**Kick-off: field robot for maize rows**

A university agricultural engineering group needs a small autonomous wheeled robot for its trial plots and student courses. It must drive between maize rows by itself, turn at the end, and find yellow golf balls that mark weeds. We build one a year. The first must be in the field this season, and parts and outside work should stay under €5,000.

**Field**
- Rows are 750 mm apart and the headland is 1.5 m deep. Turning radius: 750 mm at most.
- Pace in the row: 1 m/s. Runs last three minutes in soft soil, with rests between.
- All driven wheels must keep pulling when one front wheel stands 15 mm higher than the other. Ground clearance on the level: 35 mm.
- Expect dust and showers.

**Size and loads**
- It travels in a car boot: at most 800 mm long, 550 wide over everything that sticks out, and 700 high. Mass without payload: 15 kg at most.
- It carries a 1 kg weed-treatment module at the tail, 2.5 kg with its ballast.
- People will lift it by its top (allow 250 N) and lean a hand on its front end (100 N).

**Power and safety**
- The group's chargers suit nickel-metal hydride packs. The drive runs on 8.4 V and draws 180 W, for 0.18 h in all on a charge.
- A bystander must be able to stop it from above. Releasing the stop must not restart it.
- Students want to see the electronics working without opening anything.

Our workshop turns, mills, welds, bends tube and sheet, and prints plastics. Outside firms offer laser cutting, gear cutting, castings, mouldings, rubber parts, circuit boards and coatings.

The designer's answer:

## What soft soil and a short headland ask

With payload the robot weighs about 15 kg, or 147 N. If soft soil resists with a fifth of that, the wheels must push 29 N. On a 162 mm tyre that is 29 × 0.081 = 2.4 N m in all.

The turn decides the layout. A half circle of 750 mm radius ends two rows on.

## Steering both axles

Skid steering needs the fewest parts. With a grip of 0.8, though, turning on the spot takes 0.8 × 147 × 0.165 = 19 N m. Over a 290 mm track that is 67 N on each side, or about 11 N m at the wheels, more than four times what driving needs.

Front steering alone needs atan(330/750) = 24° on the 330 mm wheelbase. Steering both axles against each other needs only atan(165/750) = 12.4°, which is kinder to the drive joints and to the room beside the frame. I choose that, with a lock of 15°.

Each axle has one standard servo. At 43° its 12 mm horn moves the drag link 8.2 mm, and the knuckle's arm, 36 mm deep, turns about 13°. The radius is then 165/tan 13° = 715 mm.

I estimate 1.1 N m at the servo to steer at rest against a stone, still to be tested. The servo is rated at 1.2 and stalls at 2.4. A sprung servo saver yields at 1.8, which limits an axle's steering torque to 1.8 × 36/12 = 5.4 N m with the wheels straight.

## Four wheels on the ground without springs

The differentials are open, so a lifted wheel would take its axle's drive away. Springs would cure that, but they add parts and let the cameras sway. Instead the front axle rocks ±4° about its pinion's line, and two struts hold the rear one. Over the track that gives 290 × tan 4° = 20 mm.

Each axle's neck lies in a 22 mm bronze bush, 8 mm long. Even the whole weight on one gives only 147/(22 × 8) = 0.8 MPa. Four links with ball ends hold each axle in pitch. A hand's 100 N on the bumper's nose, 237 mm ahead of the axle, puts at most 100 × 237/60/2 = 198 N on each link.

## One gearbox for both axles

Four wheel motors would need four reducers and four controllers. Two 540 motors on one gearbox, with a propeller shaft to each axle, cost less. One 17:47 step, three of 18:30 and bevel gears of 15:40 give 34:1.

The gearbox delivers 1.0 N m rated and 4.0 at stall. After the bevel gears that is 2.7 N m against the 2.4 needed, before their losses, and 10.7 at the peak. Unloaded, 17,000 rpm gives 4.2 m/s.

This gearing is too fast for 1 m/s, and the motors run hot. Another 18:30 step would add 19.2 mm of height. The motor plate already reaches 164 mm above the ground and the body's floor lies at 172, so it doesn't fit. A thermal switch on each motor guards it instead.

The lay shafts and their wheels are 42CrMo4 steel, turned and hobbed; the light first wheel is acetal. I estimate 400 N on the worst gearbox bearing at the peak, against a static rating of 670. If one axle takes all the torque, each half shaft carries 5.3 N m. Its 5 mm neck then sees 216 MPa in shear, an equivalent stress of 374, about half the yield of the tempered steel.

## Axles within the budget

Cast or moulded housings need tooling that one robot can't repay, and milling them from solid wastes hours. I sinter housings, carriers and knuckles from PA12 powder, then mill or bore only what must fit. The housing splits in two halves, so the differential is laid in complete. Bevel gears, mitre gears, bearings and universal joints are bought. The ring gear is a model-truck spare that already has its own journal.

## Frame, body and hoops

Two trussed 3 mm plates of 6061-T6 stand 92 mm apart, with the gearbox between them and a battery on each side. Above them sits a folded 1.5 mm aluminium tray for the power parts, and above that a 2 mm deck for the controllers.

The cover is clear acrylic, so the deck's boards stay visible. Thermoforming would need a full mould. A laser-cut blank folded hot over a simple form doesn't.

The cameras need height, and people need a handle. Two tube hoops do both. If the front hoop took the 250 N lift alone, each leg would carry 125 N at 116 mm from its first bolt. On 16 × 1.5 tube, with a section modulus of 227 mm³, that is 64 MPa, within 6061-T4's yield of about 110.

The bumper stands on a 4 mm arm from the front axle and rocks with it. With 100 N at its nose, the section beside the arm's window sees 100 × 163/179 = 91 MPa. A slotted cross rail at the tail lets the weed module be shifted sideways and clamped. The module's ballast is a steel bar of 213 × 60 × 15 mm and 1.5 kg. It is screwed to the rail's front face by itself, so it stays on when the module comes off.

## Seeing the row

One camera looks down the row and one looks for the balls. Both tilt by hand and lock with screws. Twelve infrared rangers, one ultrasonic ranger and two flexible whiskers find stems and obstacles. A gyroscope measures the turn. An optical module measures distance over the ground, since slipping wheels can't.

## Two supplies and one stop

An 8.4 V pack feeds the drive and a 7.2 V pack the electronics, with separate grounds, so motor noise stays out of the sensors. Both are nickel-metal hydride, to suit the group's chargers. The stop button sits behind the upper camera, within reach through the hoops. It drops two relays: one cuts motors and servos, the other shorts the motors to brake them. A latch keeps them off until someone presses Start on the display.

Leads between tray and deck pass one 25-pole plug. The head's leads run down a conduit to one round plug. Leads to the rocking axle hang in loops.

## Building and opening it

The gearbox comes first, then the frame round it. Each axle is finished on the bench and slides by its neck into its bulkhead, which carries it while the links go on. Tray, cage, sensor head and bumper follow. The deck, wired on the bench, passes through the cage from the front. Cover, wheels and packs come last.

For service the hatch and the front plate come off, the conduit's plug is pulled, the cover's two side screws are undone, and the cover slides forward.

## Check against the brief

- **Rows and golf balls by itself:** to be tested; the controllers' software isn't in the model yet.
- **Turning radius 750 mm:** to be tested. Geometry gives 715, but slip or play may use up the 35 mm left.
- **Headland 1.5 m:** met if the wheels steer at rest and the module stands out less than 155 mm behind the tail. When the tail has just left the row, the robot's middle is 303 mm beyond it. Even at a radius of 750 mm the outer whisker's tip then sweeps to 303 + 1,042 = 1,345 mm.
- **1 m/s:** met; under the 2.4 N m load, 4.2 × (1 − 2.4/10.7) = 3.3 m/s remains.
- **Three-minute runs in soft soil:** to be tested. I expect the thermal switches to open after about 4.5 minutes. The rest that the motors need before the next run must be measured too.
- **15 mm between the front wheels:** met, 20.
- **Clearance 35 mm:** 43 under the frame plates on round tyres, to be measured laden. If the tyres flatten by over 8 mm, they need foam inserts.
- **Size:** met, 705 × 492 × 604 mm against 800 × 550 × 700.
- **Mass 15 kg:** 14 estimated, 1.5 of it the ballast bar; to be weighed.
- **Payload 2.5 kg:** included in the drive figures; handling with it is to be tested.
- **250 N lift:** to be tested. The legs see 64 MPa, but frame and axles then hang from the tray's 1.5 mm floor by four M4 screws.
- **100 N on the front:** to be tested. With the mass midway between the axles and no ballast, 123 × 165/237 = 86 N on the nose would lift the rear wheels. The ballast bar, 444 mm behind the front axle, raises that to (123 × 165 + 15 × 444)/237 = 114 N even without the module. Bumper and sensor head draw the mass forward, and 26 mm ahead of the middle leaves only (123 × 139 + 15 × 444)/237 = 100 N, so the load on each axle must be weighed. Strength is to be tested. The arm sees 91 MPa, but its two upper screws pull on the printed axle with about 100 × 205/40 = 510 N each.
- **180 W for 0.18 h at 8.4 V:** to be tested. The pack's nominal energy gives 8.4 × 4.2/180 = 0.196 h, but it yields less at 21 A and feeds the servos too. If it falls short, it needs sub-C cells of more capacity.
- **Stop from above:** to be tested. The button faces backward, its middle 84 mm below the front hoop's top; if a bystander can't hit it at once, it must move to the top of the hoops and face up.
- **Stop without restart:** met by the latch; to be proved on the robot.
- **Electronics in view:** met for the other boards on the deck and the bumper; missed for the tray's, which the deck hides, and for the interface board under the main controller. Would the group accept their state shown on the display instead?
- **Dust and showers:** to be tested. The cover's joints are sealed and the tray drains. The service socket's window in the nose would stand open, so a rubber cap fills it and laps 4 mm over its edge. Dust and spray can still reach the power parts through the rear rangers' two openings, each 58 mm wide beside its rail, and through the gap of about 20 mm between tray and rear plate. The tray's rear end needs a wall up to the visor, which isn't drawn yet. The greased gear cases have no shaft seals, so all bearings are the rubber-sealed kind; many are glued in and can't be changed later.
- **€5,000, this season:** not costed or scheduled; quotes with delivery times must settle both before I order. Printed axles, bought gears, laser-cut sheet and the folded cover serve both.

One more weakness can't go unguarded. There is no holding brake, so the stopped robot can creep on a steep, firm slope. Two wheel chocks therefore go with it. Before its release I measure the steepest slope on which it stands still, laden and with its motors shorted, and mark that on it as its limit.

## Before the release

The axle loads must be weighed and the slope marked before anyone else uses the robot, since tipping or creeping can hurt someone. The chocks and the mark aren't drawn. Nor does the model have anything that shows the state of the hidden electronics: that waits for the group's answer.

design.py (build123d, millimetres) builds the pieces and their assembly, and ends with product, the parts list, where each made piece names the folder of its shop programs. Its other words: bodies: what moves as one, the first standing still; joins: how the copies of a body hold; joints: a tree, each at 0 in the pose drawn; stops: copies that meet at the end of a range; loops: pins that close a linkage; couples: gears, screws, belts and cables; rolls: how it runs on the floor; cables: drawn only; order: each copy with the way it comes from, and how far; show: about six seconds of the product at work; along: threaded on before the wire is fixed; carries: the load of its use; yearly: how many are made in a year; spec: the ratings, loads, sizes and flows of such a product; drives: what moves each axis; tools: tool points with their payload. Part 1 of 5:

FILE: design.py
"""Amaizeing: a four-wheel-drive, four-wheel-steered field robot for maize rows.

It faces -y and +x is its left. The origin lies on the ground, midway between the axles.
"""
from collections import defaultdict
from contextlib import contextmanager
from math import acos, atan2, cos, degrees, dist, hypot, pi, radians, sin, sqrt, tan

from build123d import *


SIDES = (-1, 1)
ON_BASE = (Align.CENTER, Align.CENTER, Align.MIN)
FROM_EDGE = (Align.CENTER, Align.MIN)

# Sheet, and holes for standard parts
THIN, SHEET, PLATE, ACRYLIC, LAMINATE = 1.5, 2, 3, 3, 1.6
BREAK = 0.3  # of the cut edges of sheet that a hand meets; drawn square
M3, M4, M5 = 3, 4, 5
CLEAR_M3, CLEAR_M4, CLEAR_M5, BOARD_HOLE = 3.4, 4.5, 5.5, 3.2
TAP_DRILL, ROD_THREAD, EDGE = {2.5: 2.05, 3: 2.5, 4: 3.3, 5: 4.2}, 11, 0.4
PILOT, CLINCH_M3, CLINCH_M4, STANDOFF_D, PIN_D, WASHER_T = 2.2, 4.2, 5.4, 4.2, 2, 0.5
BEARINGS = {"625": (5, 16, 8.5), "686": (6, 13, 8.2), "688": (8, 16, 10.6), "608": (8, 22, 12.5), "6800": (10, 19, 12.9)}  # bore, outside, inner ring
BEARING_W, WIDE_BEARING_W, END_PLAY, LEAD_IN, PRINT_PLAY = 5, 7, 0.1, 0.3, 0.25  # the 608 is the wide one
GRIP, PIN_GRIP, SLIP, BOND = 0.006, 0.02, 0.02, 0.03  # interference of a bearing and of a pin; a sliding fit's clearance; the glue line of a bearing in nylon
CUT_PLAY, MILL_PLAY, STOCK_PLAY = 0.2, 0.05, 0.5  # across a laser-cut and a milled fit, and across a tab of plate as rolled
JOURNAL, GEAR_BORE, HUB_BORE, CUP_JOURNAL, CUP_WAY = 5, 6, 6, 10, 6
TAPPING_CLEAR, PIVOT_D, SHOULDER_D, RIVET_D, RIVET_HOLE, RIVET_GRIP = 3.1, 3.2, 6.8, 2.5, 2.6, 3.05

# Wheels
WHEELBASE, TRACK = 330, 290
TYRE_D, TYRE_W, LUGS, LUG_H, LUG_SWEEP = 162, 105, 22, 4.5, 27
RIM_D, RIM_W, RIM_WALL, RIM_WEB, HUB_AF, WHEEL_WASHER_T = 72, 92, 3, 5, 14, 1
AXLE_Z = TYRE_D / 2

# Axle, from its middle: x across, y toward the gearbox
BEVEL_MODULE, PINION_TEETH, RING_TEETH, BEVEL_FACE = 1.25, 15, 40, 7.5
PINION_BORE, PINION_NOSE, PINION_PIN, PINION_BEARINGS = 6, 19, 28.4, (31, 53)
NOSE_D, NOSE_H, NOSE_START, NOSE_END = 30, 27, 18, 41  # round the pinion's inner bearing
NECK_D, NECK_START, NECK_END, NECK_PLAY, BUSH_D = 22, 46, PINION_BEARINGS[1] + BEARING_W, 0.1, 25
MITRE_TEETH, MITRE_BACK, MITRE_FLAT, FLAT_RUN_OUT, SPIDER_PIN_D, THRUST_T = 16, 11, 2.4, 2, 3, 1
SHAFT_FLAT = MITRE_FLAT - 0.08  # the half shaft's flats, with room in the side gear
CUP_D, CUP_BORE, CUP_END, CUP_SCREW_R, CUP_BUSH_D, DIFF_BEARING_X = 34, 24, 14.5, 14.5, 8, 18
CUP_LID, CUP_FLOOR, SPIDER_SEAT = MITRE_BACK + END_PLAY, MITRE_BACK + END_PLAY + THRUST_T, (15, 5.5, 3)  # width, reach past the pin, corner
SHAFT_SHOULDER, SHAFT_BEARING_X, SEAT_RELIEF = DIFF_BEARING_X + BEARING_W + 2 * END_PLAY, 68, 2
DIFF_SHOULDER, TUBE_SHOULDER = DIFF_BEARING_X + BEARING_W + MILL_PLAY, SHAFT_BEARING_X + BEARING_W + PRINT_PLAY
SHOULDER_REACH = BEARINGS["6800"][1] / 2 + LEAD_IN
HOUSING_R, SQUARE, SQUARE_START, SQUARE_EDGE, AXLE_END, SOCKET_DEPTH, SOCKET_R = 30, 22, 60, 1.6, 88, 18, 2.5
SOCKET_H = SQUARE + 0.2  # between the carrier's faces that bear on the axle's flats
HOUSING_SCREWS, HOUSING_BOSS = [(x, z) for x in (-29, 29) for z in (-19, 19)], 10
HOUSING_PEGS, HOUSING_PEG_D, HOUSING_PEG_DEPTH = [(x, 14) for x in (-55, 55)], 3, 6
CARRIER_SCREW_X, CARRIER_SCREW_Z, CARRIER_W, EAR_T = 82, 7.5, 28, 7
KINGPIN_X, KNUCKLE_H, KINGPIN_D, KINGPIN_L = 105, 36, 3.95, 12  # a shoulder screw of 4 is ground 0.05 under
KINGPIN_THREAD, KINGPIN_PILOT, KINGPIN_SEAT_D, SEAT_FLANGE, BARREL_D = 6, 4, 9, (12, 1), 16
BARREL_H = KNUCKLE_H - 2 * SEAT_FLANGE[1]
KINGPIN_BUSH, KINGPIN_PLAY = (4, 5.5, 6, 9.5, 0.75), 0.03  # bore, outside, length, flange and its thickness; the play at each end
FORK, FORK_ROOT = KNUCKLE_H / 2 + KINGPIN_PLAY + KINGPIN_BUSH[4], AXLE_END - KINGPIN_X + 4
HUB_BEARINGS, HUB_START, HUB_END, HUB_PIN = (9, 21), 26.1, 35, 30.5  # outward from the kingpin
DRIVE_PIN_D, DRIVE_SLOT_W, DRIVE_SLOT_END, BALL_R, BALL_NECK, SHAFT_START = 2.5, 2.8, 3.5, 3.8, 5, 6.5
DRIVE_PIN_L, CARRIER_WAY = 12, 13
STUB_MOUTH, STUB_FLOOR, STUB_D, STUB_BORE, STUB_FILLET = -3.5, 4.5, 13, 8.4, 0.8
STUB_THREAD, STUB_NECK, RELIEF, POST_NECK, POST_RELIEF = 36.5, 3.9, 1.5, 3, 1.1
PAD_Y, PAD_HOLES = -32, [(x, z) for x in (-42, 42) for z in (11, 23)]

# Steering and axle links
LOCK, ARM_IN, ARM_BACK, ARM_H, HORN = 15, 22, 36, 26, 12
BALL_W, BALL_FLANGE, ROD_END_L, LINK_D, STEER_ROD_D, STEER_POST_D, STEER_POST_THREAD = 8, 2, 14, 6, 5, 6, 9
SERVO_X, SERVO_Y, SERVO_SEAT = -30.5, ARM_BACK - HORN, 41
SERVO_HOLES = [(x, y) for x in (-14, 34) for y in (-5, 5)]  # standard servo, 48 x 10
ROD_Z = (ARM_H + BALL_W) / 2
ROCK, TOWER_Y, TOWER_Z, TOWER_TOP, TOWER_NUT, STRUT_SPAN = 4, -7, 34, 40, 40, 22  # the front axle rocks so many degrees each way
LINK_Y, LINK_Z, CLEVIS_X, CLEVIS_Y, CLEVIS_ROOT, NUT_SEAT = 9, 30, (41, 64), (3.5, 16), 21, 43

# Gearbox, from its output: x up, y across, z rearward
MOTOR_MODULE, MOTOR_TEETH, SPUR_TEETH = 0.6, 17, 47
GEAR_MODULE, LAY_TEETH, WHEEL_TEETH, BACKLASH = 0.8, 18, 30, 0.08
GEAR_STEP = GEAR_MODULE * (LAY_TEETH + WHEEL_TEETH) / 2
SHAFT_X = [k * GEAR_STEP for k in (3, 2, 1, 0)]
MOTOR_AT = [(SHAFT_X[0], s * MOTOR_MODULE * (MOTOR_TEETH + SPUR_TEETH) / 2) for s in SIDES]
WHEEL_Z, WHEEL_FACE, SPUR_FACE, LAY_FACE, GEAR_HUB, HUB_D = (9, 0.5, -8, -16.5), 7, 5, 9, 5.5, 11
GEAR_PIN_Z = [WHEEL_Z[0] + GEAR_HUB / 2, *(z + WHEEL_FACE + GEAR_HUB / 2 for z in WHEEL_Z[1:])]
CASE_FLOOR, CASE_TOP, MOTOR_PLATE_T = -18.5, 20, 6
CASE_SCREWS = [*((x, y) for x in (-6, 25) for y in (-18.5, 18.5)), (77.5, 0)]
CASE_PEGS = [(9.5, y) for y in (-18.5, 18.5)]
MOTOR_D, MOTOR_BOSS, MOTOR_SHAFT, MOTOR_HOLES = 36, 13, 3.175, 25  # 540 motor
PINION_HUB, PINION_HUB_D, PINION_FACE, PINION_SCREW_Z = 4.7, 8.5, 5.5, 2.5
THERMAL_SWITCH, THERMAL_SWITCH_Z = (3.5, 8, 20), 18  # on a motor's can
PEG_D, PEG_DEPTH, KEY_WAY_D, CASE_BOTTOM = 4, 8, 6.5, CASE_FLOOR - BEARING_W - 2
JOINT_L, JOINT_D, JOINT_BORE, JOINT_PIN, CROSS_PIN_D, PLUNGE, BEARING_WAY = 32, 12, 10, 5, 3, 0.5, 11
JOINT_Y = (28, WHEELBASE / 2 - NECK_END - JOINT_L)
PROPELLER_L = JOINT_Y[1] - JOINT_Y[0] - JOINT_L
RATIO = SPUR_TEETH / MOTOR_TEETH * (WHEEL_TEETH / LAY_TEETH) ** 3

# Frame, as (y, z)
FRAME_IN, FLOOR_Z, THICK, BEAM_SCREW_X, STRUT_T, EDGE_THREAD = 46, 172, 8, 24, 4, 10
FRAME_OUT, BEAM_HALF = FRAME_IN + PLATE, FRAME_IN - END_PLAY
LINK_X, LINK_PIVOT_Y, SPACER_D, SPACER_SPIGOT, CASE_MOUNT = FRAME_OUT + BALL_FLANGE + BALL_W / 2, 48, 8, (6, 2.7), (12, 116)
CLEVIS_GAP = (FRAME_OUT, LINK_X + BALL_W / 2 + MILL_PLAY)
BULKHEAD_Y, BULKHEAD_TAB, BULKHEAD_SCREW_Z = 113, (137, 149), (126, 160)
BEAM_AT, BEAM_TAB = (WHEELBASE / 2 - TOWER_Y, 158), 8
PACK_X, PACK_W, PACK_H, SHELF_Z, STRAP_Y = 87, 46, 24, 104, 52
DRIVE_PACK_L, LOGIC_PACK_L = 154, 134

# Body
BODY_HALF, BODY_FRONT, TRAY_REAR, WALL_TOP = 117, -253, 258, 232
FLOOR_TOP, WALL_IN = FLOOR_Z + THIN, BODY_HALF - THIN
DECK_Z, DECK_HALF, DECK_REAR, KNOB_Z = 230, 115, 240, 188
COVER_SCREW, SEAL, DRAINS, DRAIN_D = (226, 243), (1.8, 6, 0.3), (106, 75), 6  # (y, z); thickness, height and squeeze; (x, y)
RAIL, RAIL_X, RAIL_FRONT, RAIL_REAR, RAIL_LIP, RAIL_THREAD = 20, 86, -245, 278, 1.8, 14
RAIL_SCREW_Y, POST_Y, POST_AF, VISOR_SCREW_Y = (-150, 150), (-215, -20, 215), 8, 250
RAIL_TOP = FLOOR_TOP + RAIL
POST_H = DECK_Z - SHEET - RAIL_TOP
COVER_HALF, ROOF_HALF = 112, 68  # inside
COVER_LINE = [(-250, 176), (-250, 271), (-220, 311), (-138, 357), (54, 357), (175, 311)]  # inside, as (y, z)
ROOF_Z, EAVE_Z, SEAM = COVER_LINE[3][1], COVER_LINE[2][1], 0.2
ROOF_SCREWS, ROOF_STRIP_W, ROOF_TAB, ROOF_TAB_X = [(x, 45) for x in (-52, 52)], 20, (24, 9), 36
LEDGE_HALF, LEDGE_L, CONDUIT_SLOT = 62, 20, (39, 22)
ROOF_STRIP_HALF, HATCH_EDGE = 74, ((66.5, 1.5), (109, 127))  # the hatch's sloping edge, as (x, way down it)
LIP_W, LIP_T, LIP_FOOT, LIP_WALL = 9, 2.3, 3, 1  # the sealing profile on that edge
REAR_AT, REAR_LEAN, REAR_SKIN = (290, 112), 16, 4.5  # the cross rail's middle; the tail's slope; its inner face
REAR_PLATE_TOP, REAR_STRIP_TOP, REAR_PANEL_KNEE = 120, 154, 160
BALLAST, BALLAST_SCREW = (213, 60, 15, 9), 60  # length, height, thickness, top edge above the cross rail's middle; its screws from the robot's middle
REAR_SCREW_X, REAR_SCREW_V, VISOR_STUDS = 104, (48, 133), [(x, 278) for x in (-40, 40)]
SIDE_TUBE_Z, SIDE_TUBE_Y, SIDE_BOLT_Y, CHEEK_BOLT_Y = 182.5, (-251, 250), (-230, -90, 90), (212, 238)
SIDE_HOOD_X, SIDE_HOOD_HALF, SIDE_RANGER, GUARD_HOLE = (96, 144), 54, (104, 25), (23, 170)
REAR_RANGER, MAIN_SWITCH = (51, 245), (-85, 212)

# Cage
LEG_D, LEG_WALL, BOW_D, BOW_WALL = 16, 1.5, 18, 2
BEND_R = {LEG_D: 40, BOW_D: 45}
LEG_X, BOW_TOP_HALF, SPLAY, BOW_LEG = BODY_HALF + LEG_D / 2, 90, 8.5, 158
FRONT_HOOP, FRONT_LEAN, REAR_HOOP, REAR_HOOP_LEAN = (-88, 587), 9, (-52, 595), -4  # each top's (y, z)
FRONT_LEG_Z, REAR_LEG_Z, FRONT_BOLT_Y, REAR_BOLT_Y = 199, 214, (-236, -204), (40, 110, 205)
BOW_BOLTS, SPIGOT_IN, COLLAR, TIE_D = (129, 148), 36, 2, 12  # down the bow's leg from its corner
SLEEVE_D, SLEEVE_HOLE, PLUG_L, LEG_PAST = 7, 7.2, 24, 12
FOOT, FOOT_HEEL = (20, 36, 12, 3), 12  # width, length, thickness, saddle's depth
CONDUIT_D, CONDUIT_OFF, CLIP_DOWN = 18, (34, 26), 222
CONDUIT_FOOT, CONDUIT_KNEE, CONDUIT_R, CONDUIT_TURN = -270, -150, 26, 96
HEAD_PLUG_D, HEAD_PLUG_L, HEAD_NOSE, HEAD_FLANGE_T = 15, 18, (11, 10), 2  # round plug of size 2
HEAD_FOOT = [(-27, y) for y in (-6.5, 6.5)]

# Sensor head
CARRIER_DROP, BAR, BAR_HALF, BAR_SCREW_X, YOKE_SCREW_X = 107, 12, 93, 84, 18
HOOD_PIVOT_X, HOOD_ARM, HOOD_LOCK, HOOD_YAW, HOOD_DIP, HOOD_SWING = 66, 42, 14, 16, 31, 8
RANGER_HOOD, HOOD_RANGER_H = (51, 47, 56), 34  # width, height, length
ROW_HOOD, ROW_MOUTH, ROW_TILT, ROW_RANGE = (62, 54, 60), (-203, 484), 40, (-10, 10)
WEED_HOOD, WEED_MOUTH, WEED_TILT, WEED_RANGE = (72, 70, 86), (-175, 399), 27, (-12, 5)
ROW_PIVOTS, WEED_PIVOTS = ((54, 31), (54, 16)), ((74, 56), (74, 36))  # pivot and lock screw, as (depth, height)
HOOD_WALL, CAMERA_HOLES, CAMERA_PLUG, ROW_CAMERA_H, WEED_CAMERA_H = 50, 40, 8, 32, 46
LIP_RIVET, WEED_STUD, RANGER_STUD = (9, 9.5), (80, 14), (52, 22)  # as (depth, height)
ROW_FLOOR_STUDS, TIE_AT = [(9, 8), (9, 21)], (72, -18, -76)
TAG, TAG_STEM, TAG_TILT, TAG_RISE = (24, 22), 11, 22, 6  # on the left ranger's leads, above their tie
STOP_AT, STOP_D = (18, 36), 16  # the stop button behind the row hood, as (y, z)
LIGHT_BOARD, LIGHT_HOLES, LIGHT_AT, LIGHT_STANDOFF = (30, 32), [(-10, -12), (10, -12)], (-8, 23), 18

# Bumper
BUMPER_HALF, BUMPER_BACK, BUMPER_CORNER, BUMPER_NOSE, BUMPER_Z, BUMPER_TOP = 148, -305, -382, -402, 77, 112
DIVIDERS, MIDDLE_DIVIDER_Y, DIVIDER_L, DIVIDER_FOOT = ((39, -376), (90, -367)), -372, 44, 15
BUMPER_RANGERS = ((64, -317, 8), (118, -318, 18))  # x, y, aim
SONAR_AT, SONAR_HOLES, SONAR_D, SONAR_H = (-20, -374), 24, 16, 13  # its bracket's screw, in the bay right of the middle
ARM_T, ARM_SCREWS = 4, [(x, y) for x in (-32, 32) for y in (-318, -342)]
BOX, BOX_Y, BOX_POST, BOX_WAY = (126, 68, 39), -350, (56, -349), (-46, -332)
WHISKER_SPAN, WHISKER_Z, WHISKER_HOLES = 492, 93, (124, 136)
RANGER_HOLES, RANGER_Z, BRACKET_REACH = 37, 13, 12  # Sharp GP2 ranger

# Boards and units: size, hole pattern and places
NODE, NODE_HOLES, SUPPLY, SUPPLY_HOLES = (60, 56), (52, 48), (90, 56), (82, 48)
MAIN, MAIN_HOLES, MAIN_AT = (100, 100), (90, 90), (-2, -178)
SECOND, SECOND_HOLES, SECOND_AT = (140, 80), (130, 70), (-4, -72)
GYRO, GYRO_HOLES, GYRO_Y, GYRO_Z, GYRO_BOLTS = (42, 32), [(-17, 0), (17, 0)], -8, 316, (14, 292)
UPPER_SUPPLY_AT, DECK_NODE_AT, BRIDGE_AT, ANTENNA_AT = (-24, 185), (-58, 100), (55, 70), (74, -122)
DSUB_SIZES = {9: (25, 16.4, 30.8), 25: (47, 38.4, 53)}  # over the screws, the shell and the flange
DSUB_REACH, DSUB_DEPTH, DSUB_HOOD, DSUB_PITCH = 11, 6, 36, 2.77
SERVICE_X, SERVICE_Z, SERVICE_WINDOW = 60, 20, (34, 18)  # above the deck; the plug's hood passes the cover's nose
# Poles, x, y, height and turn
DSUBS = {"Service": (9, SERVICE_X, COVER_LINE[0][0] + DSUB_REACH + 0.5, SERVICE_Z, 0), "Deck": (25, 58, 158, 14, 180)}
LOWER_SUPPLY_AT, TRAY_NODES_AT = (0, -56), ((0, 20), (0, 215))
ESC_AT, BEC_AT, RELAYS_AT, BREAKER_AT = (0, 140), (-56, 172), ((-56, 96), (56, 140)), (-38, 46)
MOTOR_BREAKER_AT, CURRENT_SENSORS_AT = (58, 88), ((-26, 92), (26, 92))
MAXI_FUSE_AT, FUSES_AT, CONNECTORS_AT = (-68, -50), ((68, -48), (-66, -132)), ((-68, 46), (68, 46))  # under the tray
ESC, RELAY, BEC, BREAKER, BRIDGE = (44, 36, 16), (32, 32, 26), (24, 44, 14), (12, 24, 18), (62, 86, 18)
FUSE, MAXI_FUSE, CONNECTOR = (14, 30, 20), (20, 40, 24), (22, 32, 11)
MOTOR_BREAKER, RESET_BUTTON, CURRENT_SENSOR = (14, 30, 27), (6, 7), (14, 24, 14)  # the button's diameter and length
FLOOR_WAYS = {"motors": (0, 97), "servo": (18, -136), "right pack": (-62.5, -96), "left pack": (62.5, -96),
              "right side": (-62.5, 0), "left side": (62.5, 0), "tail": (-62.5, 215), "nose": (-46, -228)}
AERIAL_WAY, LOOM_NOTCH, KEY_HOLE_D = (78, 14), ((42, 74), 212), 8  # in the deck; the notch is open to the rear
BUMPER_WAYS, BUMPER_WAY_Z = (-100, -44, 100), 101
NODE_PLUGS = {"range 1": (-15, -23), "range 2": (-5, -23), "range 3": (5, -23), "range 4": (15, -23), "whisker 1": (-17, 23), "whisker 2": (-9, 23),
              "serial": (2, 23), "power": (14, 23), "bus in": (-26, -8), "bus out": (26, -8), "camera": (26, 10)}
SUPPLY_PLUGS = {"in": (38, -9), "on": (38, 9), **{f"out {k + 1}": (x, -22) for k, x in enumerate((-31, -23, -9, -1, 13, 21))}}
INTERFACE_PLUGS = {"deck": (-45, 20), "stop": (-45, -2), "main": (45, 20)}
GYRO_PLUG, LIGHT_PLUG, POLES, BOARD_CORNER = (0, -11), (0, -6), 5.08, 2
WAY_D, SMALL_WAY_D, STANDOFF_H, STACK_H, GYRO_SLEEVE, LUG = 20, 12, 8, 13, 4, 5
DISPLAY, DISPLAY_HOLES, DISPLAY_AT = (96, 61), (106, 52), (12, 66)
DISPLAY_FLANGE, DISPLAY_PLAY, GASKET_SQUEEZE = (116, 74), 0.4, 0.25


# ---------------------------------------------------------------- Features

def polar(radius, angle):
    return radius * cos(radians(angle)), radius * sin(radians(angle))


def corners(pattern, middle=(0, 0)):
    """The four holes of a rectangular pattern."""
    return [(middle[0] + i * pattern[0] / 2, middle[1] + j * pattern[1] / 2) for i in SIDES for j in SIDES]


def mirrored(half):
    """A whole outline from its +x half."""
    return [*half, *((-x, y) for x, y in reversed(half) if x)]


def slab(face, outline, depth, corner=0, mode=Mode.ADD):
    """Sketches an outline on a plane, rounds its corners and extrudes it."""
    with BuildSketch(face) as sketch:
        with BuildLine():
            Polyline(*outline, close=True)
        make_face()
        if corner:
            fillet(sketch.vertices(), corner)
    extrude(sketch.sketch, depth, dir=face.z_dir, mode=mode)


def block(x, y, z, mode=Mode.ADD):
    """A box between two values on each axis."""
    with Locations((sum(x) / 2, sum(y) / 2, sum(z) / 2)):
        Box(abs(x[1] - x[0]), abs(y[1] - y[0]), abs(z[1] - z[0]), mode=mode)


def bosses(face, d, spots, depth, mode=Mode.ADD):
    """Circles on a plane, extruded along its normal."""
    with BuildSketch(face) as sketch:
        with Locations(*spots):
            Circle(d / 2)
    extrude(sketch.sketch, depth, mode=mode)


def holes(face, d, spots, depth):
    bosses(face, d, spots, depth, Mode.SUBTRACT)


def turned(profile, axis=Axis.Z, mode=Mode.ADD):
    """Revolves a half section, given as (radius, length), about an axis."""
    about = Plane(axis.position, z_dir=axis.direction)
    with BuildSketch(Plane(axis.position, about.x_dir, -about.y_dir)) as section:
        with BuildLine():
            Polyline(*profile, close=True)
        make_face()
    revolve(section.sketch, axis, mode=mode)


def steps(start, *lengths, edge=EDGE):
    """The half section of a shaft from its (diameter, end) steps, with both ends chamfered."""
    line, z = [], start
    for d, end in lengths:
        line += [(d / 2, z), (d / 2, end)]
        z = end
    first, last = line[0][0], line[-1][0]
    return [(0, start), (first - edge, start), (first, start + edge), *line[1:-1], (last, z - edge), (last - edge, z), (0, z)]


def tapped(axis, d, depth):
    """A blind thread, with the drill's run-out and point under it."""
    r, deep = TAP_DRILL[d] / 2, depth + 2
    turned([(0, 0), (d / 2, 0), (d / 2, depth), (r, depth), (r, deep), (0, deep + r * tan(radians(31)))], axis, Mode.SUBTRACT)


def lead_in(d, mouth, inward, size=LEAD_IN):
    """The chamfer at the mouth of a bore."""
    turned([(0, 0), (d / 2 + size, 0), (0, d / 2 + size)], Axis(mouth, inward), Mode.SUBTRACT)


def bore(d, start, end):
    """A through bore on the z axis, chamfered at both ends."""
    holes(Plane.XY.offset(start), d, [(0, 0)], end - start)
    lead_in(d, (0, 0, start), (0, 0, 1))
    lead_in(d, (0, 0, end), (0, 0, -1))


def cross_hole(z, d=PIN_D):
    """A pin's hole along x, through a shaft or hub on the z axis."""
    holes(Plane.YZ.offset(-20), d, [(0, z)], 40)


def bent(face, middle, heading, angle, t):
    """The plane of a flange: the sheet lies on `face`, and bends by its own thickness as radius from the line through `middle`."""
    pivot = 2 * t if angle > 0 else -t
    return Plane(face.location * Location((*middle, pivot), (0, 0, heading - 90)) * Rot(angle, 0, 0) * Pos(0, 0, -pivot))


def fold(face, middle, heading, width, angle, t):
    """Adds that bend; a positive angle folds up. In the flange's plane y points away from the bend."""
    edge = Plane(face.location * Location((*middle, 0), (0, 0, heading - 90)))
    with BuildSketch(Plane(edge.origin, edge.x_dir, -edge.y_dir)) as section:
        Rectangle(width, t, align=FROM_EDGE)
    line = Axis(edge.from_local_coords((0, 0, 2 * t if angle > 0 else -t)), edge.x_dir if angle > 0 else -edge.x_dir)
    revolve(section.sketch, line, abs(angle))
    return bent(face, middle, heading, angle, t)


def flange(face, middle, heading, width, length, angle, t, corner=2):
    """A bend and a rectangular flange with rounded tips."""
    leg = fold(face, middle, heading, width, angle, t)
    with BuildSketch(leg) as sketch:
        Rectangle(width, length, align=FROM_EDGE)
        if corner:
            fillet(sketch.vertices().group_by(Axis.Y)[-1], corner)
    extrude(sketch.sketch, t)
    return leg


def on(face, points):
    """Points of the piece, as seen in a flange's plane."""
    return [tuple(face.to_local_coords(Vector(p)))[:2] for p in points]


def arc_slot(face, middle, radius, start, end, depth):
    """A curved slot that stops an M3 screw at two angles."""
    play = degrees((CLEAR_M3 - M3) / 2 / radius)
    with BuildSketch(face) as sketch:
        with Locations(middle):
            SlotArc(Edge.make_circle(radius, start_angle=start + play, end_angle=end - play), CLEAR_M3)
    extrude(sketch.sketch, depth, dir=face.z_dir, mode=Mode.SUBTRACT)


def half_tooth(module, teeth, radius, backlash):
    """Half the angle, in degrees, that a 20 degree involute tooth covers at a radius."""
    pitch, pressure = module * teeth / 2, radians(20)
    roll = acos(min(pitch * cos(pressure) / radius, 1))
    return degrees((pi * module / 2 - backlash) / (2 * pitch) + tan(pressure) - pressure - tan(roll) + roll)


def spur_teeth(module, teeth, start, width):
    """A toothed disc about z, with a tooth on +x."""
    pitch = module * teeth / 2
    root, tip = pitch - 1.25 * module, pitch + module
    foot = max(pitch * cos(radians(20)), root)
    flank = [polar(r, half_tooth(module, teeth, r, BACKLASH)) for r in (foot, pitch, tip)]
    other = [(x, -y) for x, y in flank]
    under = polar(root - 0.2, half_tooth(module, teeth, foot, BACKLASH))
    with BuildSketch(mode=Mode.PRIVATE) as tooth:
        with BuildLine():
            ThreePointArc(*flank)
            ThreePointArc(flank[2], (tip, 0), other[2])
            ThreePointArc(*other)
            Polyline(other[0], (under[0], -under[1]), under, flank[0])
        make_face()
    with BuildSketch(Plane.XY.offset(start)) as disc:
        Circle(root)
        with PolarLocations(0, teeth):
            add(tooth.sketch)
    extrude(disc.sketch, width)


def bevel_teeth(module, teeth, mate, face_width, back, hub, phase=0):
    """A straight bevel gear about z with its apex at the origin; its body ends at `back`, in a hub of that radius."""
    slope, cone = atan2(teeth, mate), module * hypot(teeth, mate) / 2
    toe, virtual = 1 - face_width / cone, teeth / cos(slope)
    root, tip = -1.25 * module, 0.9 * module

    def section(rise, scale=1.0):
        return scale * (cone * sin(slope) + rise * cos(slope)), scale * (cone * cos(slope) - rise * sin(slope))

    def flank(rise, side):
        radius = module * virtual / 2 + rise
        across, along = polar(radius, half_tooth(module, virtual, radius, 0.16 * module))[::-1]
        r, z = section(along - module * virtual / 2)
        return Vector(r, side * across, z)

    heel = [flank(rise, 1) for rise in (root - 0.3, -0.6 * module, 0, 0.45 * module, tip)]
    heel += [Vector(p.X, -p.Y, p.Z) for p in reversed(heel)]
    tooth = loft([Face(Wire.make_polygon([p * k for p in heel])) for k in (toe + 0.01, 0.995)], ruled=True, mode=Mode.PRIVATE)
    turned([(0, section(root - 0.5, toe)[1]), section(root - 0.5, toe), section(root, toe), section(root), section(root - 0.8),
            (hub, section(root - 0.8)[1]), (hub, back), (0, back)])
    with PolarLocations(0, teeth, phase):
        add(tooth)


def tube(route, d, wall):
    """A tube swept through the corners of a route, with the bender's one radius at each."""
    with BuildLine(mode=Mode.PRIVATE) as path:
        start = Vector(route[0])
        for before, corner, after in zip(route, route[1:], route[2:]):
            into, out = (Vector(corner) - before).normalized(), (Vector(after) - corner).normalized()
            setback = BEND_R[d] * tan(radians(into.get_angle(out)) / 2)
            Line(start, Vector(corner) - into * setback)
            start = Vector(corner) + out * setback
            TangentArc(Vector(corner) - into * setback, start, tangent=into)
        Line(start, route[-1])
    with BuildSketch(Plane(route[0], z_dir=Vector(route[1]) - route[0])) as section:
        Circle(d / 2)
        Circle(d / 2 - wall, mode=Mode.SUBTRACT)
    sweep(section.sketch, path.wire())


def at(point, z=(0, 0, 1), x=None):
    """A place: its origin, and where the piece's z and x point."""
    return Plane(origin=point, x_dir=x, z_dir=z).location


def spot(place, *point):
    return (place * Pos(*point)).position


def way(place, *direction):
    return spot(place, *direction) - place.position


X, Y, UP, DOWN = Vector(1, 0, 0), Vector(0, 1, 0), Vector(0, 0, 1), Vector(0, 0, -1)
AXLES = {"front": Pos(0, -WHEELBASE / 2, AXLE_Z), "rear": Pos(0, WHEELBASE / 2, AXLE_Z) * Rot(0, 0, 180)}
GEARBOX = at((0, 0, AXLE_Z), Y, UP)
TAIL = at((0, *REAR_AT), (0, *polar(1, REAR_LEAN)), -X)  # y up the slope, z outward
HOOPS = {"front": Pos(0, *FRONT_HOOP) * Rot(-FRONT_LEAN, 0, 0), "rear": Pos(0, *REAR_HOOP) * Rot(-REAR_HOOP_LEAN, 0, 0)}
HEAD = HOOPS["front"] * Pos(0, 0, -CARRIER_DROP)
BUMPER = Pos(0, 0, BUMPER_Z)


# ---------------------------------------------------------------- Standard parts

def make_cap_screw(d, length):
    head, key = {2.5: (4.5, 2), 3: (5.5, 2.5), 4: (7, 3)}[d]
    with BuildPart() as screw:
        turned(steps(-length, (d, 0), (head, d), edge=0.1 * d))
        with BuildSketch(Plane.XY.offset(d)):
            RegularPolygon(key / 2, 6, major_radius=False)
        extrude(amount=-0.55 * d, mode=Mode.SUBTRACT)
    return screw.part


def make_button_screw(d, length):
    head, high, key = 1.9 * d, 0.55 * d, {3: 2, 4: 2.5, 5: 3}[d]
    with BuildPart() as screw:
        with BuildSketch(Plane.XZ):
            with BuildLine():
                Polyline((0.4 * d, high), (0, high), (0, -length), (0.38 * d, -length), (d / 2, 0.12 * d - length), (d / 2, 0), (head / 2, 0),
                         (head / 2, 0.15 * high))
                RadiusArc((head / 2, 0.15 * high), (0.4 * d, high), -head / 1.5)
            make_face()
        revolve(axis=Axis.Z)
        with BuildSketch(Plane.XY.offset(high)):
            RegularPolygon(key / 2, 6, major_radius=False)
        extrude(amount=-0.6 * high, mode=Mode.SUBTRACT)
    return screw.part


def make_tapping_screw(length):
    with BuildPart() as screw:
        turned([(0, -length), (0.3, -length), (1.45, 2.3 - length), (1.45, 0), (2.75, 0), (2.75, 1.4), (1.8, 2.4), (0, 2.4)])
        block((-1.3, 1.3), (-0.3, 0.3), (1.1, 2.4), Mode.SUBTRACT)
        block((-0.3, 0.3), (-1.3, 1.3), (1.1, 2.4), Mode.SUBTRACT)
    return screw.part


def make_set_screw():
    with BuildPart() as screw:
        turned(steps(-3, (M3, 0), edge=0.35))
        with BuildSketch():
            RegularPolygon(0.75, 6, major_radius=False)
        extrude(amount=-1.2, mode=Mode.SUBTRACT)
    return screw.part


def make_nut(d, across, high, collar=0):
    with BuildPart() as nut:
        with BuildSketch():
            RegularPolygon(across / 2, 6, major_radius=False)
        extrude(amount=high)
        if collar:
            Cylinder(across / 2 - 0.3, high + collar, align=ON_BASE)
        Hole(d / 2)
    return nut.part


def make_clinch_nut(d):
    shank, body, high = {M3: (CLINCH_M3, 6.3, 1.5), M4: (CLINCH_M4, 7.9, 2)}[d]
    with BuildPart() as nut:
        turned([(d / 2, -0.9), (shank / 2, -0.9), (shank / 2, 0), (body / 2, 0), (body / 2, high), (d / 2, high)])
    return nut.part


def make_wave_washer():
    with BuildPart() as washer:
        Cylinder(3.5, WASHER_T, align=ON_BASE)
        Hole(BOARD_HOLE / 2)
    return washer.part


def make_washer():
    with BuildPart() as washer:
        Cylinder(M5, WHEEL_WASHER_T, align=ON_BASE)
        Hole(5.3 / 2)
    return washer.part


def make_weld_pin():
    with BuildPart() as pin:
        turned(steps(0, (4.5, 0.8), (3, 16), edge=0.3))
    return pin.part


def make_blanking_plug():
    with BuildPart() as plug:
        turned(steps(-5, (KEY_WAY_D, 0), (9, 1.5)))
    return plug.part


def make_standoff(length):
    with BuildPart() as standoff:
        Cylinder(STANDOFF_D / 2, length, align=ON_BASE)
        Hole(M3 / 2)
    return standoff.part


def make_board_spacer():
    """Hexagon spacer with an M3 stud below and an M3 thread above."""
    with BuildPart() as spacer:
        with BuildSketch():
            RegularPolygon(2.5, 6, major_radius=False)
        extrude(amount=STACK_H)
        bosses(Plane.XY, M3, [(0, 0)], -6)
        holes(Plane.XY.offset(STACK_H), M3, [(0, 0)], -7)
    return spacer.part


def make_sleeve(length):
    with BuildPart() as sleeve:
        Cylinder(3, length, align=ON_BASE)
        Hole(BOARD_HOLE / 2)
    return sleeve.part


def make_slot_nut():
    """For a slot of 5; z = 0 is the rail's face."""
    with BuildPart() as nut:
        slab(Plane.XZ.offset(-6), mirrored([(2.45, -0.4), (2.45, -RAIL_LIP), (4, -RAIL_LIP), (4, -3.4), (2.6, -4.8)]), 12)
        Hole(M4 / 2)
    return nut.part


def make_pin(d, length):
    with BuildPart() as pin:
        turned(steps(0, (d, length), edge=0.1 * d))
    return pin.part


def make_spring_pin(length):
    with BuildPart() as pin:
        turned(steps(-length / 2, (PIN_D, length / 2), edge=0.2))
        Hole(0.6)
    return pin.part


def make_kingpin():
    with BuildPart() as screw:
        turned(steps(-KINGPIN_THREAD, (M3, 0), (KINGPIN_D, KINGPIN_L), (7, KINGPIN_L + 3), edge=0.3))
        with BuildSketch(Plane.XY.offset(KINGPIN_L + 3)):
            RegularPolygon(1, 6, major_radius=False)
        extrude(amount=-2, mode=Mode.SUBTRACT)
    return screw.part


def make_inner_ring(size, width=BEARING_W):
    bore, _, ring = BEARINGS[size]
    with BuildPart() as inner:
        Cylinder(ring / 2, width, align=ON_BASE)
        Hole(bore / 2)
        chamfer(inner.edges().filter_by(GeomType.CIRCLE).sort_by(SortBy.RADIUS)[:2], 0.2)
    return inner.part


def make_outer_ring(size, width=BEARING_W):
    _, outside, ring = BEARINGS[size]
    with BuildPart() as outer:
        turned(steps(0, (outside, width), edge=0.3))
        Hole(ring / 2 + 0.05)
    return outer.part


def make_rod_end():
    """The eye of a ball joint, with its M3 stud along x."""
    with BuildPart() as eye:
        Cylinder(5, 4.5)
        turned([(0, 4), (2, 4), (2, 5.5), (2.5, 8), (2.5, ROD_END_L), (M3 / 2, ROD_END_L), (M3 / 2, ROD_END_L + 8), (0, ROD_END_L + 8)], Axis.X)
        Sphere(3.55, mode=Mode.SUBTRACT)
    return eye.part


def make_rod_ball(collar=0):
    """The ball of a link has a flange on its -z side."""
    with BuildPart() as ball:
        Sphere(3.5)
        Cylinder(2.3, BALL_W)
        if collar:
            bosses(Plane.XY.offset(-BALL_W / 2), 9, [(0, 0)], -collar)
        Hole(1.55)
    return ball.part


def make_bush(inside, outside, length, rim=0, rim_t=0):
    """A plain bush or thrust washer; its flange lies on z = 0."""
    with BuildPart() as bush:
        turned(steps(0, *([(rim, rim_t)] if rim else []), (outside, length), edge=0.15))
        Hole(inside / 2)
    return bush.part


def make_rivet():
    """As set in two sheets."""
    r, head, high = RIVET_D / 2, 2.2, 1.5
    with BuildPart() as rivet:
        with BuildSketch(Plane.XZ):
            with BuildLine():
                RadiusArc((0, high), (head, 0), 2.4)
                Polyline((head, 0), (r, 0), (r, -RIVET_GRIP), (head, -RIVET_GRIP))
                RadiusArc((head, -RIVET_GRIP), (0, -RIVET_GRIP - high), 2.4)
                Line((0, -RIVET_GRIP - high), (0, high))
            make_face()
        revolve(axis=Axis.Z)
    return rivet.part


def make_cable_tie():
    """Drawn tight round two wires that run along z."""
    with BuildPart() as tie:
        Cylinder(3, 2.5)
        block((2.5, 6.5), (-2.2, 2.2), (-2, 2))
        Hole(2.1)
    return tie.part


def make_cable_tag():
    """A marker tie, drawn tight round the same wires, with its flag toward +x."""
    with BuildPart() as tag:
        Cylinder(2.4, 4.8)
        with BuildSketch(Plane.XZ):
            with Locations(Rot(0, 0, TAG_TILT)):
                Rectangle(TAG_STEM, 2, align=(Align.MIN, Align.CENTER))
                with Locations((TAG_STEM + TAG[0] / 2, 0)):
                    RectangleRounded(*TAG, 2)
        extrude(amount=0.4, both=True)
        Hole(1.5)
    return tag.part


def make_grommet(d, t):
    """For a sheet that lies on z = 0."""
    r = d / 2
    with BuildPart() as grommet:
        turned([(r - 1.5, -1.5), (r + 1.5, -1.5), (r + 1.5, 0), (r, 0), (r, t), (r + 1.5, t), (r + 1.5, t + 1.5), (r - 1.5, t + 1.5)])
    return grommet.part


# ---------------------------------------------------------------- Gearbox and frame

def make_motor():
    """540 brushed motor: its face on z = 0, its tags behind."""
    with BuildPart() as motor:
        turned(steps(-4, (MOTOR_BOSS, 0), (MOTOR_D, 50), (MOTOR_BOSS, 54), edge=0.5))
        turned([(0, -4), (1.62, -4), (1.62, 6), (12, 6), (12, 44), (1.62, 44), (1.62, 54), (0, 54)], mode=Mode.SUBTRACT)
        holes(Plane.XY, M3, [(s * MOTOR_HOLES / 2, 0) for s in SIDES], 5)
        for s in SIDES:
            block((-2, 2), (s * 12, s * 12.8), (50, 56))
    return motor.part


def make_motor_rotor():
    with BuildPart() as rotor:
        turned(steps(-16, (MOTOR_SHAFT, 6.2), (23, 43.8), (MOTOR_SHAFT, 54), edge=0.3))
        block((1.3, 2), (-2, 2), (-16, -7), Mode.SUBTRACT)
    return rotor.part


def make_thermal_switch():
    """In the motor's frame, on top of the can."""
    # Its bed of heat-conducting epoxy is drawn with it
    high, wide, long = THERMAL_SWITCH
    with BuildPart() as switch:
        block((MOTOR_D / 2 - 1, MOTOR_D / 2 + high), (-wide / 2, wide / 2), (THERMAL_SWITCH_Z, THERMAL_SWITCH_Z + long))
        holes(Plane.XY.offset(THERMAL_SWITCH_Z), MOTOR_D, [(0, 0)], long)
    return switch.part


def make_motor_pinion():
    with BuildPart() as pinion:
        Cylinder(PINION_HUB_D / 2, PINION_HUB, align=ON_BASE)
        spur_teeth(MOTOR_MODULE, MOTOR_TEETH, PINION_HUB, PINION_FACE)
        bore(MOTOR_SHAFT, 0, PINION_HUB + PINION_FACE)
        holes(Plane.YZ, M3, [(0, PINION_SCREW_Z)], 5)
    return pinion.part


def make_spur_gear():
    with BuildPart() as gear:
        Cylinder(HUB_D / 2, GEAR_HUB, align=ON_BASE)
        spur_teeth(MOTOR_MODULE, SPUR_TEETH, GEAR_HUB, SPUR_FACE)
        bore(GEAR_BORE, 0, GEAR_HUB + SPUR_FACE)
        cross_hole(GEAR_HUB / 2)
    return gear.part


def make_gear_wheel():
    with BuildPart() as wheel:
        spur_teeth(GEAR_MODULE, WHEEL_TEETH, 0, WHEEL_FACE)
        bosses(Plane.XY.offset(WHEEL_FACE), HUB_D, [(0, 0)], GEAR_HUB)
        bore(GEAR_BORE, 0, WHEEL_FACE + GEAR_HUB)
        cross_hole(WHEEL_FACE + GEAR_HUB / 2)
    return wheel.part


def make_lay_shaft(stage):
    """A pinion cut on its shaft from tempered bar, with the seat of the wheel that drives it, and two journals that slide into 625 bearings."""
    # The last step's flanks carry 545 MPa at the rated torque; tempered 42CrMo4 lasts to 750
    # At the peak torque the last shaft puts 400 N on a bearing, whose static rating is 670
    with BuildPart() as shaft:
        turned(steps(CASE_FLOOR - BEARING_W, (JOURNAL - SLIP, CASE_FLOOR + END_PLAY), (GEAR_BORE - SLIP, CASE_TOP - END_PLAY),
                     (JOURNAL - SLIP, CASE_TOP + BEARING_W)))
        spur_teeth(GEAR_MODULE, LAY_TEETH, WHEEL_Z[stage] - LAY_FACE, LAY_FACE)
        cross_hole(GEAR_PIN_Z[stage])
    return shaft.part


def make_output_shaft():
    end = JOINT_Y[0] + JOINT_BORE
    with BuildPart() as shaft:
        turned(steps(-end, (JOURNAL - SLIP, CASE_FLOOR + END_PLAY), (SHOULDER_D, WHEEL_Z[3]), (GEAR_BORE - SLIP, CASE_TOP - END_PLAY), (JOURNAL - SLIP, end)))
        for z in (GEAR_PIN_Z[3], end - JOINT_PIN, JOINT_PIN - end):
            cross_hole(z)
    return shaft.part


def gear_room(grow):
    """The outline round the gears and motor pinions."""
    with BuildSketch(mode=Mode.PRIVATE) as room:
        SlotCenterPoint((SHAFT_X[0] / 2, 0), (0, 0), 28 + 2 * grow)
        with Locations((SHAFT_X[0], 0)):
            RectangleRounded(33 + 2 * grow, 54 + 2 * grow, 5 + grow)
    return room.sketch


def make_gear_case():
    wall, bottom, seat = 2.5, CASE_BOTTOM, BEARINGS["625"][1] / 2 + BOND
    lug_x = CASE_MOUNT[1] - AXLE_Z
    with BuildPart() as case:
        with BuildSketch(Plane.XY.offset(bottom)):
            add(gear_room(wall))
        extrude(amount=CASE_TOP - bottom)
        bosses(Plane.XY.offset(CASE_TOP), 8, CASE_SCREWS + CASE_PEGS, -14)
        for z in (-CASE_MOUNT[0], CASE_MOUNT[0]):
            bosses(Plane.XZ.offset(-FRAME_IN), 10, [(lug_x, z)], 2 * FRAME_IN)
        block((lug_x - 1.5, lug_x + 1.5), (-FRAME_IN, FRAME_IN), (-CASE_MOUNT[0], CASE_MOUNT[0]))
        with BuildSketch(Plane.XY.offset(CASE_FLOOR)):
            add(gear_room(0))
        extrude(amount=CASE_TOP - CASE_FLOOR, mode=Mode.SUBTRACT)
        for x in SHAFT_X:
            relief = BEARING_W + (2 if x == 0 else 0.6)
            turned([(0, 0), (seat + 0.5, 0), (seat, 0.5), (seat, BEARING_W), (BEARING_WAY / 2, BEARING_W), (BEARING_WAY / 2, relief), (0, relief)],
                   Axis((x, 0, CASE_FLOOR), DOWN), Mode.SUBTRACT)
        holes(Plane.XY.offset(CASE_TOP), PILOT, CASE_SCREWS, -14)
        holes(Plane.XY.offset(CASE_TOP), PEG_D, CASE_PEGS, -PEG_DEPTH)
        # A key reaches the motors' screws through the floor
        holes(Plane.XY.offset(bottom), KEY_WAY_D, motor_screws(), CASE_FLOOR - bottom)
        for s in SIDES:
            holes(Plane.XZ.offset(s * FRAME_IN), PILOT, [(lug_x, k * CASE_MOUNT[0]) for k in SIDES], -s * 14)
    return case.part


def motor_screws():
    return [(x + s * MOTOR_HOLES / 2, y) for x, y in MOTOR_AT for s in SIDES]


def make_motor_plate():
    with BuildPart() as plate:
        with BuildSketch():
            SlotCenterPoint((SHAFT_X[0] / 2, 0), (4, 0), 48)
            with Locations((SHAFT_X[0] + 2, 0)):
                RectangleRounded(46, 76, 12)
        extrude(amount=MOTOR_PLATE_T)
        holes(Plane.XY, BEARINGS["625"][1] - GRIP, [(x, 0) for x in SHAFT_X], BEARING_W)
        holes(Plane.XY, BEARING_WAY, [(x, 0) for x in SHAFT_X], MOTOR_PLATE_T)
        holes(Plane.XY, MOTOR_BOSS, MOTOR_AT, MOTOR_PLATE_T)
        holes(Plane.XY, CLEAR_M3, CASE_SCREWS + motor_screws(), MOTOR_PLATE_T)
        holes(Plane.XY, PEG_D - PIN_GRIP, CASE_PEGS, MOTOR_PLATE_T)
        for d, spots in ((BEARINGS["625"][1], [(x, 0) for x in SHAFT_X]), (PEG_D, CASE_PEGS)):
            for x, y in spots:
                lead_in(d, (x, y, 0), UP)
    return plate.part


def make_joint_yoke(cross=False):
    """Half of a universal joint for shafts of 5. One half is drawn with the cross, whose free pins lie in the other's ears."""
    middle, gap = JOINT_L / 2, JOINT_D / 2
    ears, across = (Plane.YZ, Plane.XZ) if cross else (Plane.XZ, Plane.YZ)
    with BuildPart() as yoke:
        turned(steps(0, (JOINT_D - 2, 0.5), (JOINT_D, middle + gap / 2), edge=0.1))
        for face, width, spots in ((across, gap, [(0, middle)]), (ears, gap + 2 * CUT_PLAY, both(gap, middle))):
            with BuildSketch(face) as notch:
                with Locations(*spots):
                    Rectangle(width, gap + 2)
            extrude(notch.sketch, JOINT_D, both=True, mode=Mode.SUBTRACT)
        holes(Plane.XY, JOURNAL, [(0, 0)], JOINT_BORE)
        cross_hole(JOINT_PIN)
        if cross:
            with Locations((0, 0, middle)):
                Box(gap, gap - 2 * MILL_PLAY, gap - 1)
            bosses(across.offset(EDGE - gap), CROSS_PIN_D - MILL_PLAY, [(0, middle)], JOINT_D - 2 * EDGE)
        else:
            holes(ears.offset(-gap), CROSS_PIN_D, [(0, middle)], JOINT_D)
    return yoke.part


def make_propeller_shaft():
    """At the axle's end the pin lies in a slot, so that no thrust reaches the bearings."""
    with BuildPart() as shaft:
        turned(steps(0.5 - JOINT_BORE, (JOURNAL - SLIP, 0), (8, PROPELLER_L - PLUNGE), (JOURNAL - SLIP, PROPELLER_L + JOINT_BORE - PLUNGE)))
        cross_hole(-JOINT_PIN)
        with BuildSketch(Plane.YZ):
            with Locations((0, PROPELLER_L + JOINT_PIN)):
                SlotCenterToCenter(2 * PLUNGE, PIN_D + MILL_PLAY, rotation=90)
        extrude(amount=JOURNAL, both=True, mode=Mode.SUBTRACT)
    return shaft.part


def link_pivots():
    return [(s * LINK_PIVOT_Y, AXLE_Z + k * LINK_Z) for s in SIDES for k in SIDES]

def make_frame_plate():
    """The trussed side of the ladder frame, drawn as (y, z)."""
    end, keel, chin, slot = BEAM_AT[0] + 12, AXLE_Z - LINK_Z - 8, BEAM_AT[1] - 7, (THICK + STOCK_PLAY) / 2
    windows = ([(34, 162), (86, 162), (48, 124), (34, 136)], [(62, 122), (100, 160), (100, 116), (62, 116)],
               [(58, 62), (58, 106), (100, 106)], [(13, 102), (39, 102), (39, 62)])
    with BuildPart() as plate:
        slab(Plane.XY, mirrored([(LINK_PIVOT_Y + 6, keel), (BULKHEAD_Y + 10, 115), (BULKHEAD_Y + 19, chin), (end, chin), (end, FLOOR_Z)]), PLATE, corner=3)
        slab(Plane.XY, mirrored([(33, keel + 10), (3, 99)]), PLATE, corner=2.5, mode=Mode.SUBTRACT)
        slab(Plane.XY, mirrored([(25, 136), (25, 162)]), PLATE, corner=2.5, mode=Mode.SUBTRACT)
        for s in SIDES:
            for window in windows:
                slab(Plane.XY, [(s * y, z) for y, z in window], PLATE, corner=2.5, mode=Mode.SUBTRACT)
            block((s * BULKHEAD_Y - slot, s * BULKHEAD_Y + slot), (BULKHEAD_TAB[0] - CUT_PLAY, BULKHEAD_TAB[1]), (0, PLATE), Mode.SUBTRACT)
            block((s * BEAM_AT[0] - slot, s * BEAM_AT[0] + slot), (FLOOR_Z - BEAM_TAB, FLOOR_Z), (0, PLATE), Mode.SUBTRACT)
        holes(Plane.XY, CLEAR_M3, both(*CASE_MOUNT), PLATE)
        holes(Plane.XY, CLEAR_M4, both(*BEAM_AT) + [p for z in BULKHEAD_SCREW_Z for p in both(BULKHEAD_Y, z)], PLATE)
        holes(Plane.XY, SPACER_SPIGOT[0] + CUT_PLAY, link_pivots(), PLATE)
    return plate.part


def tapped_rod(d, length, thread=ROD_THREAD):
    with BuildPart() as rod:
        turned(steps(0, (d, length)))
        tapped(Axis.Z, M3, thread)
        tapped(Axis((0, 0, length), DOWN), M3, thread)
    return rod.part


def make_frame_spacer():
    """A spigot at each end stands in a frame plate, and takes a link's screw."""
    d, length = SPACER_SPIGOT
    with BuildPart() as spacer:
        turned(steps(-length, (d, 0), (SPACER_D, 2 * FRAME_IN), (d, 2 * FRAME_IN + length)))
        tapped(Axis((0, 0, -length), UP), M3, ROD_THREAD)
        tapped(Axis((0, 0, 2 * FRAME_IN + length), DOWN), M3, ROD_THREAD)
    return spacer.part


def bulkhead_threads():
    """In its edges, as (mouth, direction, size, depth)."""
    return [((s * FRAME_IN, z - AXLE_Z, THICK / 2), X * -s, M4, EDGE_THREAD) for s in SIDES for z in BULKHEAD_SCREW_Z]


def make_bulkhead():
    """Drawn as (x, z) about the pinion's line. Two tabs stand in the frame plates, and its bush carries the axle's neck."""
    low, high = (z - AXLE_Z for z in BULKHEAD_SCREW_Z)
    with BuildPart() as bulkhead:
        slab(Plane.XY, mirrored([(12, -19), (FRAME_IN, low - 10), (FRAME_IN, high + 7)]), THICK, corner=2)
        block((-FRAME_OUT + CUT_PLAY, FRAME_OUT - CUT_PLAY), tuple(z - AXLE_Z for z in BULKHEAD_TAB), (0, THICK))
        slab(Plane.XY, mirrored([(12, 20), (31, low), (31, high - 2)]), THICK, corner=5, mode=Mode.SUBTRACT)
        holes(Plane.XY, BUSH_D, [(0, 0)], THICK)
        lead_in(BUSH_D, (0, 0, 0), UP)
        for mouth, inward, d, depth in bulkhead_threads():
            tapped(Axis(mouth, inward), d, depth)
    return bulkhead.part


def beam_threads():
    """For the frame plates, the struts and the tray."""
    ends = [((s * BEAM_HALF, z, THICK / 2), X * -s, d, EDGE_THREAD) for s in SIDES for z, d in ((BEAM_AT[1] - AXLE_Z, M4), (TOWER_Z + STRUT_SPAN, M3))]
    return ends + [((s * BEAM_SCREW_X, FLOOR_Z - AXLE_Z, THICK / 2), -Y, M4, EDGE_THREAD) for s in SIDES]


def make_cross_beam():
    """Drawn as (x, z) about the pinion's line. It hangs in two notches of the frame; the axle's towers rock against its legs."""
    top, screw, leg = FLOOR_Z - AXLE_Z, BEAM_AT[1] - AXLE_Z, 31
    stop = lambda x: (x, TOWER_TOP / cos(radians(ROCK)) + x * tan(radians(ROCK)))
    with BuildPart() as beam:
        slab(Plane.XY, mirrored([(leg - 3, screw), (leg, screw - 3), stop(leg), stop(BEAM_HALF), (BEAM_HALF, top)]), THICK, corner=1)
        block((-FRAME_OUT, FRAME_OUT), (top - BEAM_TAB, top), (0, THICK))
        for mouth, inward, d, depth in beam_threads():
            tapped(Axis(mouth, inward), d, depth)
    return beam.part


def make_strut():
    with BuildPart() as strut:
        with BuildSketch():
            SlotCenterPoint((STRUT_SPAN / 2, 0), (0, 0), 11)
        extrude(amount=STRUT_T)
        holes(Plane.XY, CLEAR_M3, [(0, 0), (STRUT_SPAN, 0)], STRUT_T)
    return strut.part


def pack_cradle(length):
    """A shelf on the frame's side, with a tab before each end of the pack: x outward from the frame plate, the pack on z = 0."""
    inner, outer, ear, wing, tab = PACK_X - PACK_W / 2 - FRAME_OUT, PACK_X + PACK_W / 2 - FRAME_OUT, 38, STRAP_Y + 12, 20
    shelf, end = Plane.XY.offset(-SHEET), length / 2
    half = [(2 * SHEET, ear), (inner, ear), (inner, end), (inner + tab, end), (inner + tab, end - 1), (outer, wing - 2)]
    with BuildPart() as cradle:
        slab(shelf, half + [(x, -y) for x, y in reversed(half)], SHEET)
        back = flange(shelf, (2 * SHEET, 0), 180, 2 * ear, 18, 90, SHEET)
        holes(back, CLEAR_M3, on(back, [(0, s * CASE_MOUNT[0], CASE_MOUNT[1] - SHELF_Z) for s in SIDES]), SHEET)
        for s in SIDES:
            flange(shelf, (inner + tab / 2, s * end), s * 90, tab, 6.5, 90, SHEET)
    return cradle.part


def make_drive_cradle():
    return pack_cradle(DRIVE_PACK_L)


def make_logic_cradle():
    return pack_cradle(LOGIC_PACK_L)


def make_pack(length):
    """Sub-C cells in shrink sleeve, two abreast."""
    with BuildPart() as pack:
        with BuildSketch(Plane.XZ):
            with Locations((0, PACK_H / 2)):
                RectangleRounded(PACK_W, PACK_H, 10)
        extrude(amount=length / 2, both=True)
    return pack.part


def make_pack_strap():
    t = 1
    with BuildPart() as strap:
        for grow, mode in ((t, Mode.ADD), (0, Mode.SUBTRACT)):
            with BuildSketch(Plane.XZ) as loop:
                with Locations((0, -SHEET - grow)):
                    Rectangle(PACK_W + 2 * grow, PACK_H + SHEET + 2 * grow, align=FROM_EDGE)
                fillet(loop.vertices().group_by(Axis.Y)[-1], 10 + grow)
            extrude(amount=8, both=True, mode=mode)
    return strap.part


# ---------------------------------------------------------------- Axles and steering

def axle_half(side):
    """What both halves of the housing share. They part on y = 0; two dowels line them up, and their screws close the milled seats on the bearings."""
    diff_seat, tube_seat = (BEARINGS[size][1] / 2 for size in ("6800", "688"))
    skin = [(HOUSING_R, 19), (17, 33), (14, 44), (10.6, 48), (10.6, SQUARE_START)]
    room = [(HOUSING_R - 3, DIFF_BEARING_X - 0.5), (diff_seat + 0.5, DIFF_BEARING_X - 0.5), (diff_seat, DIFF_BEARING_X), (diff_seat, DIFF_SHOULDER),
            (8, DIFF_SHOULDER), (8, 25.4), (14, 26.5), (11, 40), (7, 47), (7, SHAFT_BEARING_X - 4), (tube_seat + 0.5, SHAFT_BEARING_X - 3),
            (tube_seat + 0.5, SHAFT_BEARING_X - 0.5), (tube_seat, SHAFT_BEARING_X), (tube_seat, TUBE_SHOULDER - SEAT_RELIEF),
            (tube_seat + 0.5, TUBE_SHOULDER - SEAT_RELIEF), (tube_seat + 0.5, TUBE_SHOULDER), (6.5, TUBE_SHOULDER), (4.6, TUBE_SHOULDER + 3), (4.6, AXLE_END)]
    whole = lambda half: [(0, half[-1][1]), (0, -half[-1][1]), *((r, -x) for r, x in reversed(half)), *half]
    face, edge = Plane.XZ, SQUARE / 2 - SQUARE_EDGE
    with BuildPart() as half:
        turned(whole(skin), Axis.X)
        bosses(face.offset(-HOUSING_BOSS), 9, HOUSING_SCREWS + HOUSING_PEGS, 2 * HOUSING_BOSS)
        for s in SIDES:
            slab(Plane.YZ.offset(s * SQUARE_START), mirrored([(edge, -SQUARE / 2), (SQUARE / 2, -edge), (SQUARE / 2, edge), (edge, SQUARE / 2)]),
                 s * (AXLE_END - SQUARE_START))
        block((-AXLE_END, AXLE_END), (0, -side * 2 * HOUSING_R), (-2 * HOUSING_R, 2 * HOUSING_R), Mode.SUBTRACT)
        ends = [(i * CARRIER_SCREW_X, k * CARRIER_SCREW_Z) for i in SIDES for k in SIDES]
        holes(face, PILOT if side > 0 else TAPPING_CLEAR, HOUSING_SCREWS, -side * HOUSING_BOSS)
        holes(face, PILOT if side > 0 else TAPPING_CLEAR, ends, -side * SQUARE / 2)
    return half.part, whole(room)


def peg_hole(side):
    """The dowels are tight in the housing and slide in the cover."""
    return HOUSING_PEG_D - PIN_GRIP if side > 0 else HOUSING_PEG_D + SLIP


def hollow_half(side, room):
    """The room for the gears, the slot whose wall is each differential bearing's shoulder, and the dowels' holes."""
    turned(room, Axis.X, Mode.SUBTRACT)
    with BuildSketch(Plane.XZ) as slots:
        with Locations(*both(DIFF_SHOULDER - SEAT_RELIEF / 2, 0)):
            SlotCenterToCenter(2 * SHOULDER_REACH, SEAT_RELIEF, rotation=90)
    extrude(slots.sketch, -side * SHOULDER_REACH, mode=Mode.SUBTRACT)
    holes(Plane.XZ, peg_hole(side), HOUSING_PEGS, -side * (HOUSING_PEG_DEPTH + 1))
    for x, z in HOUSING_PEGS:
        lead_in(HOUSING_PEG_D, (x, 0, z), Y * side, 0.5)


def nut_trap(face, spots, depth):
    """Hexagon pockets that keep M3 nuts from turning."""
    with BuildSketch(face) as pockets:
        with Locations(*spots):
            RegularPolygon(2.75 + PRINT_PLAY / 2, 6, major_radius=False)
    extrude(pockets.sketch, depth, mode=Mode.SUBTRACT)
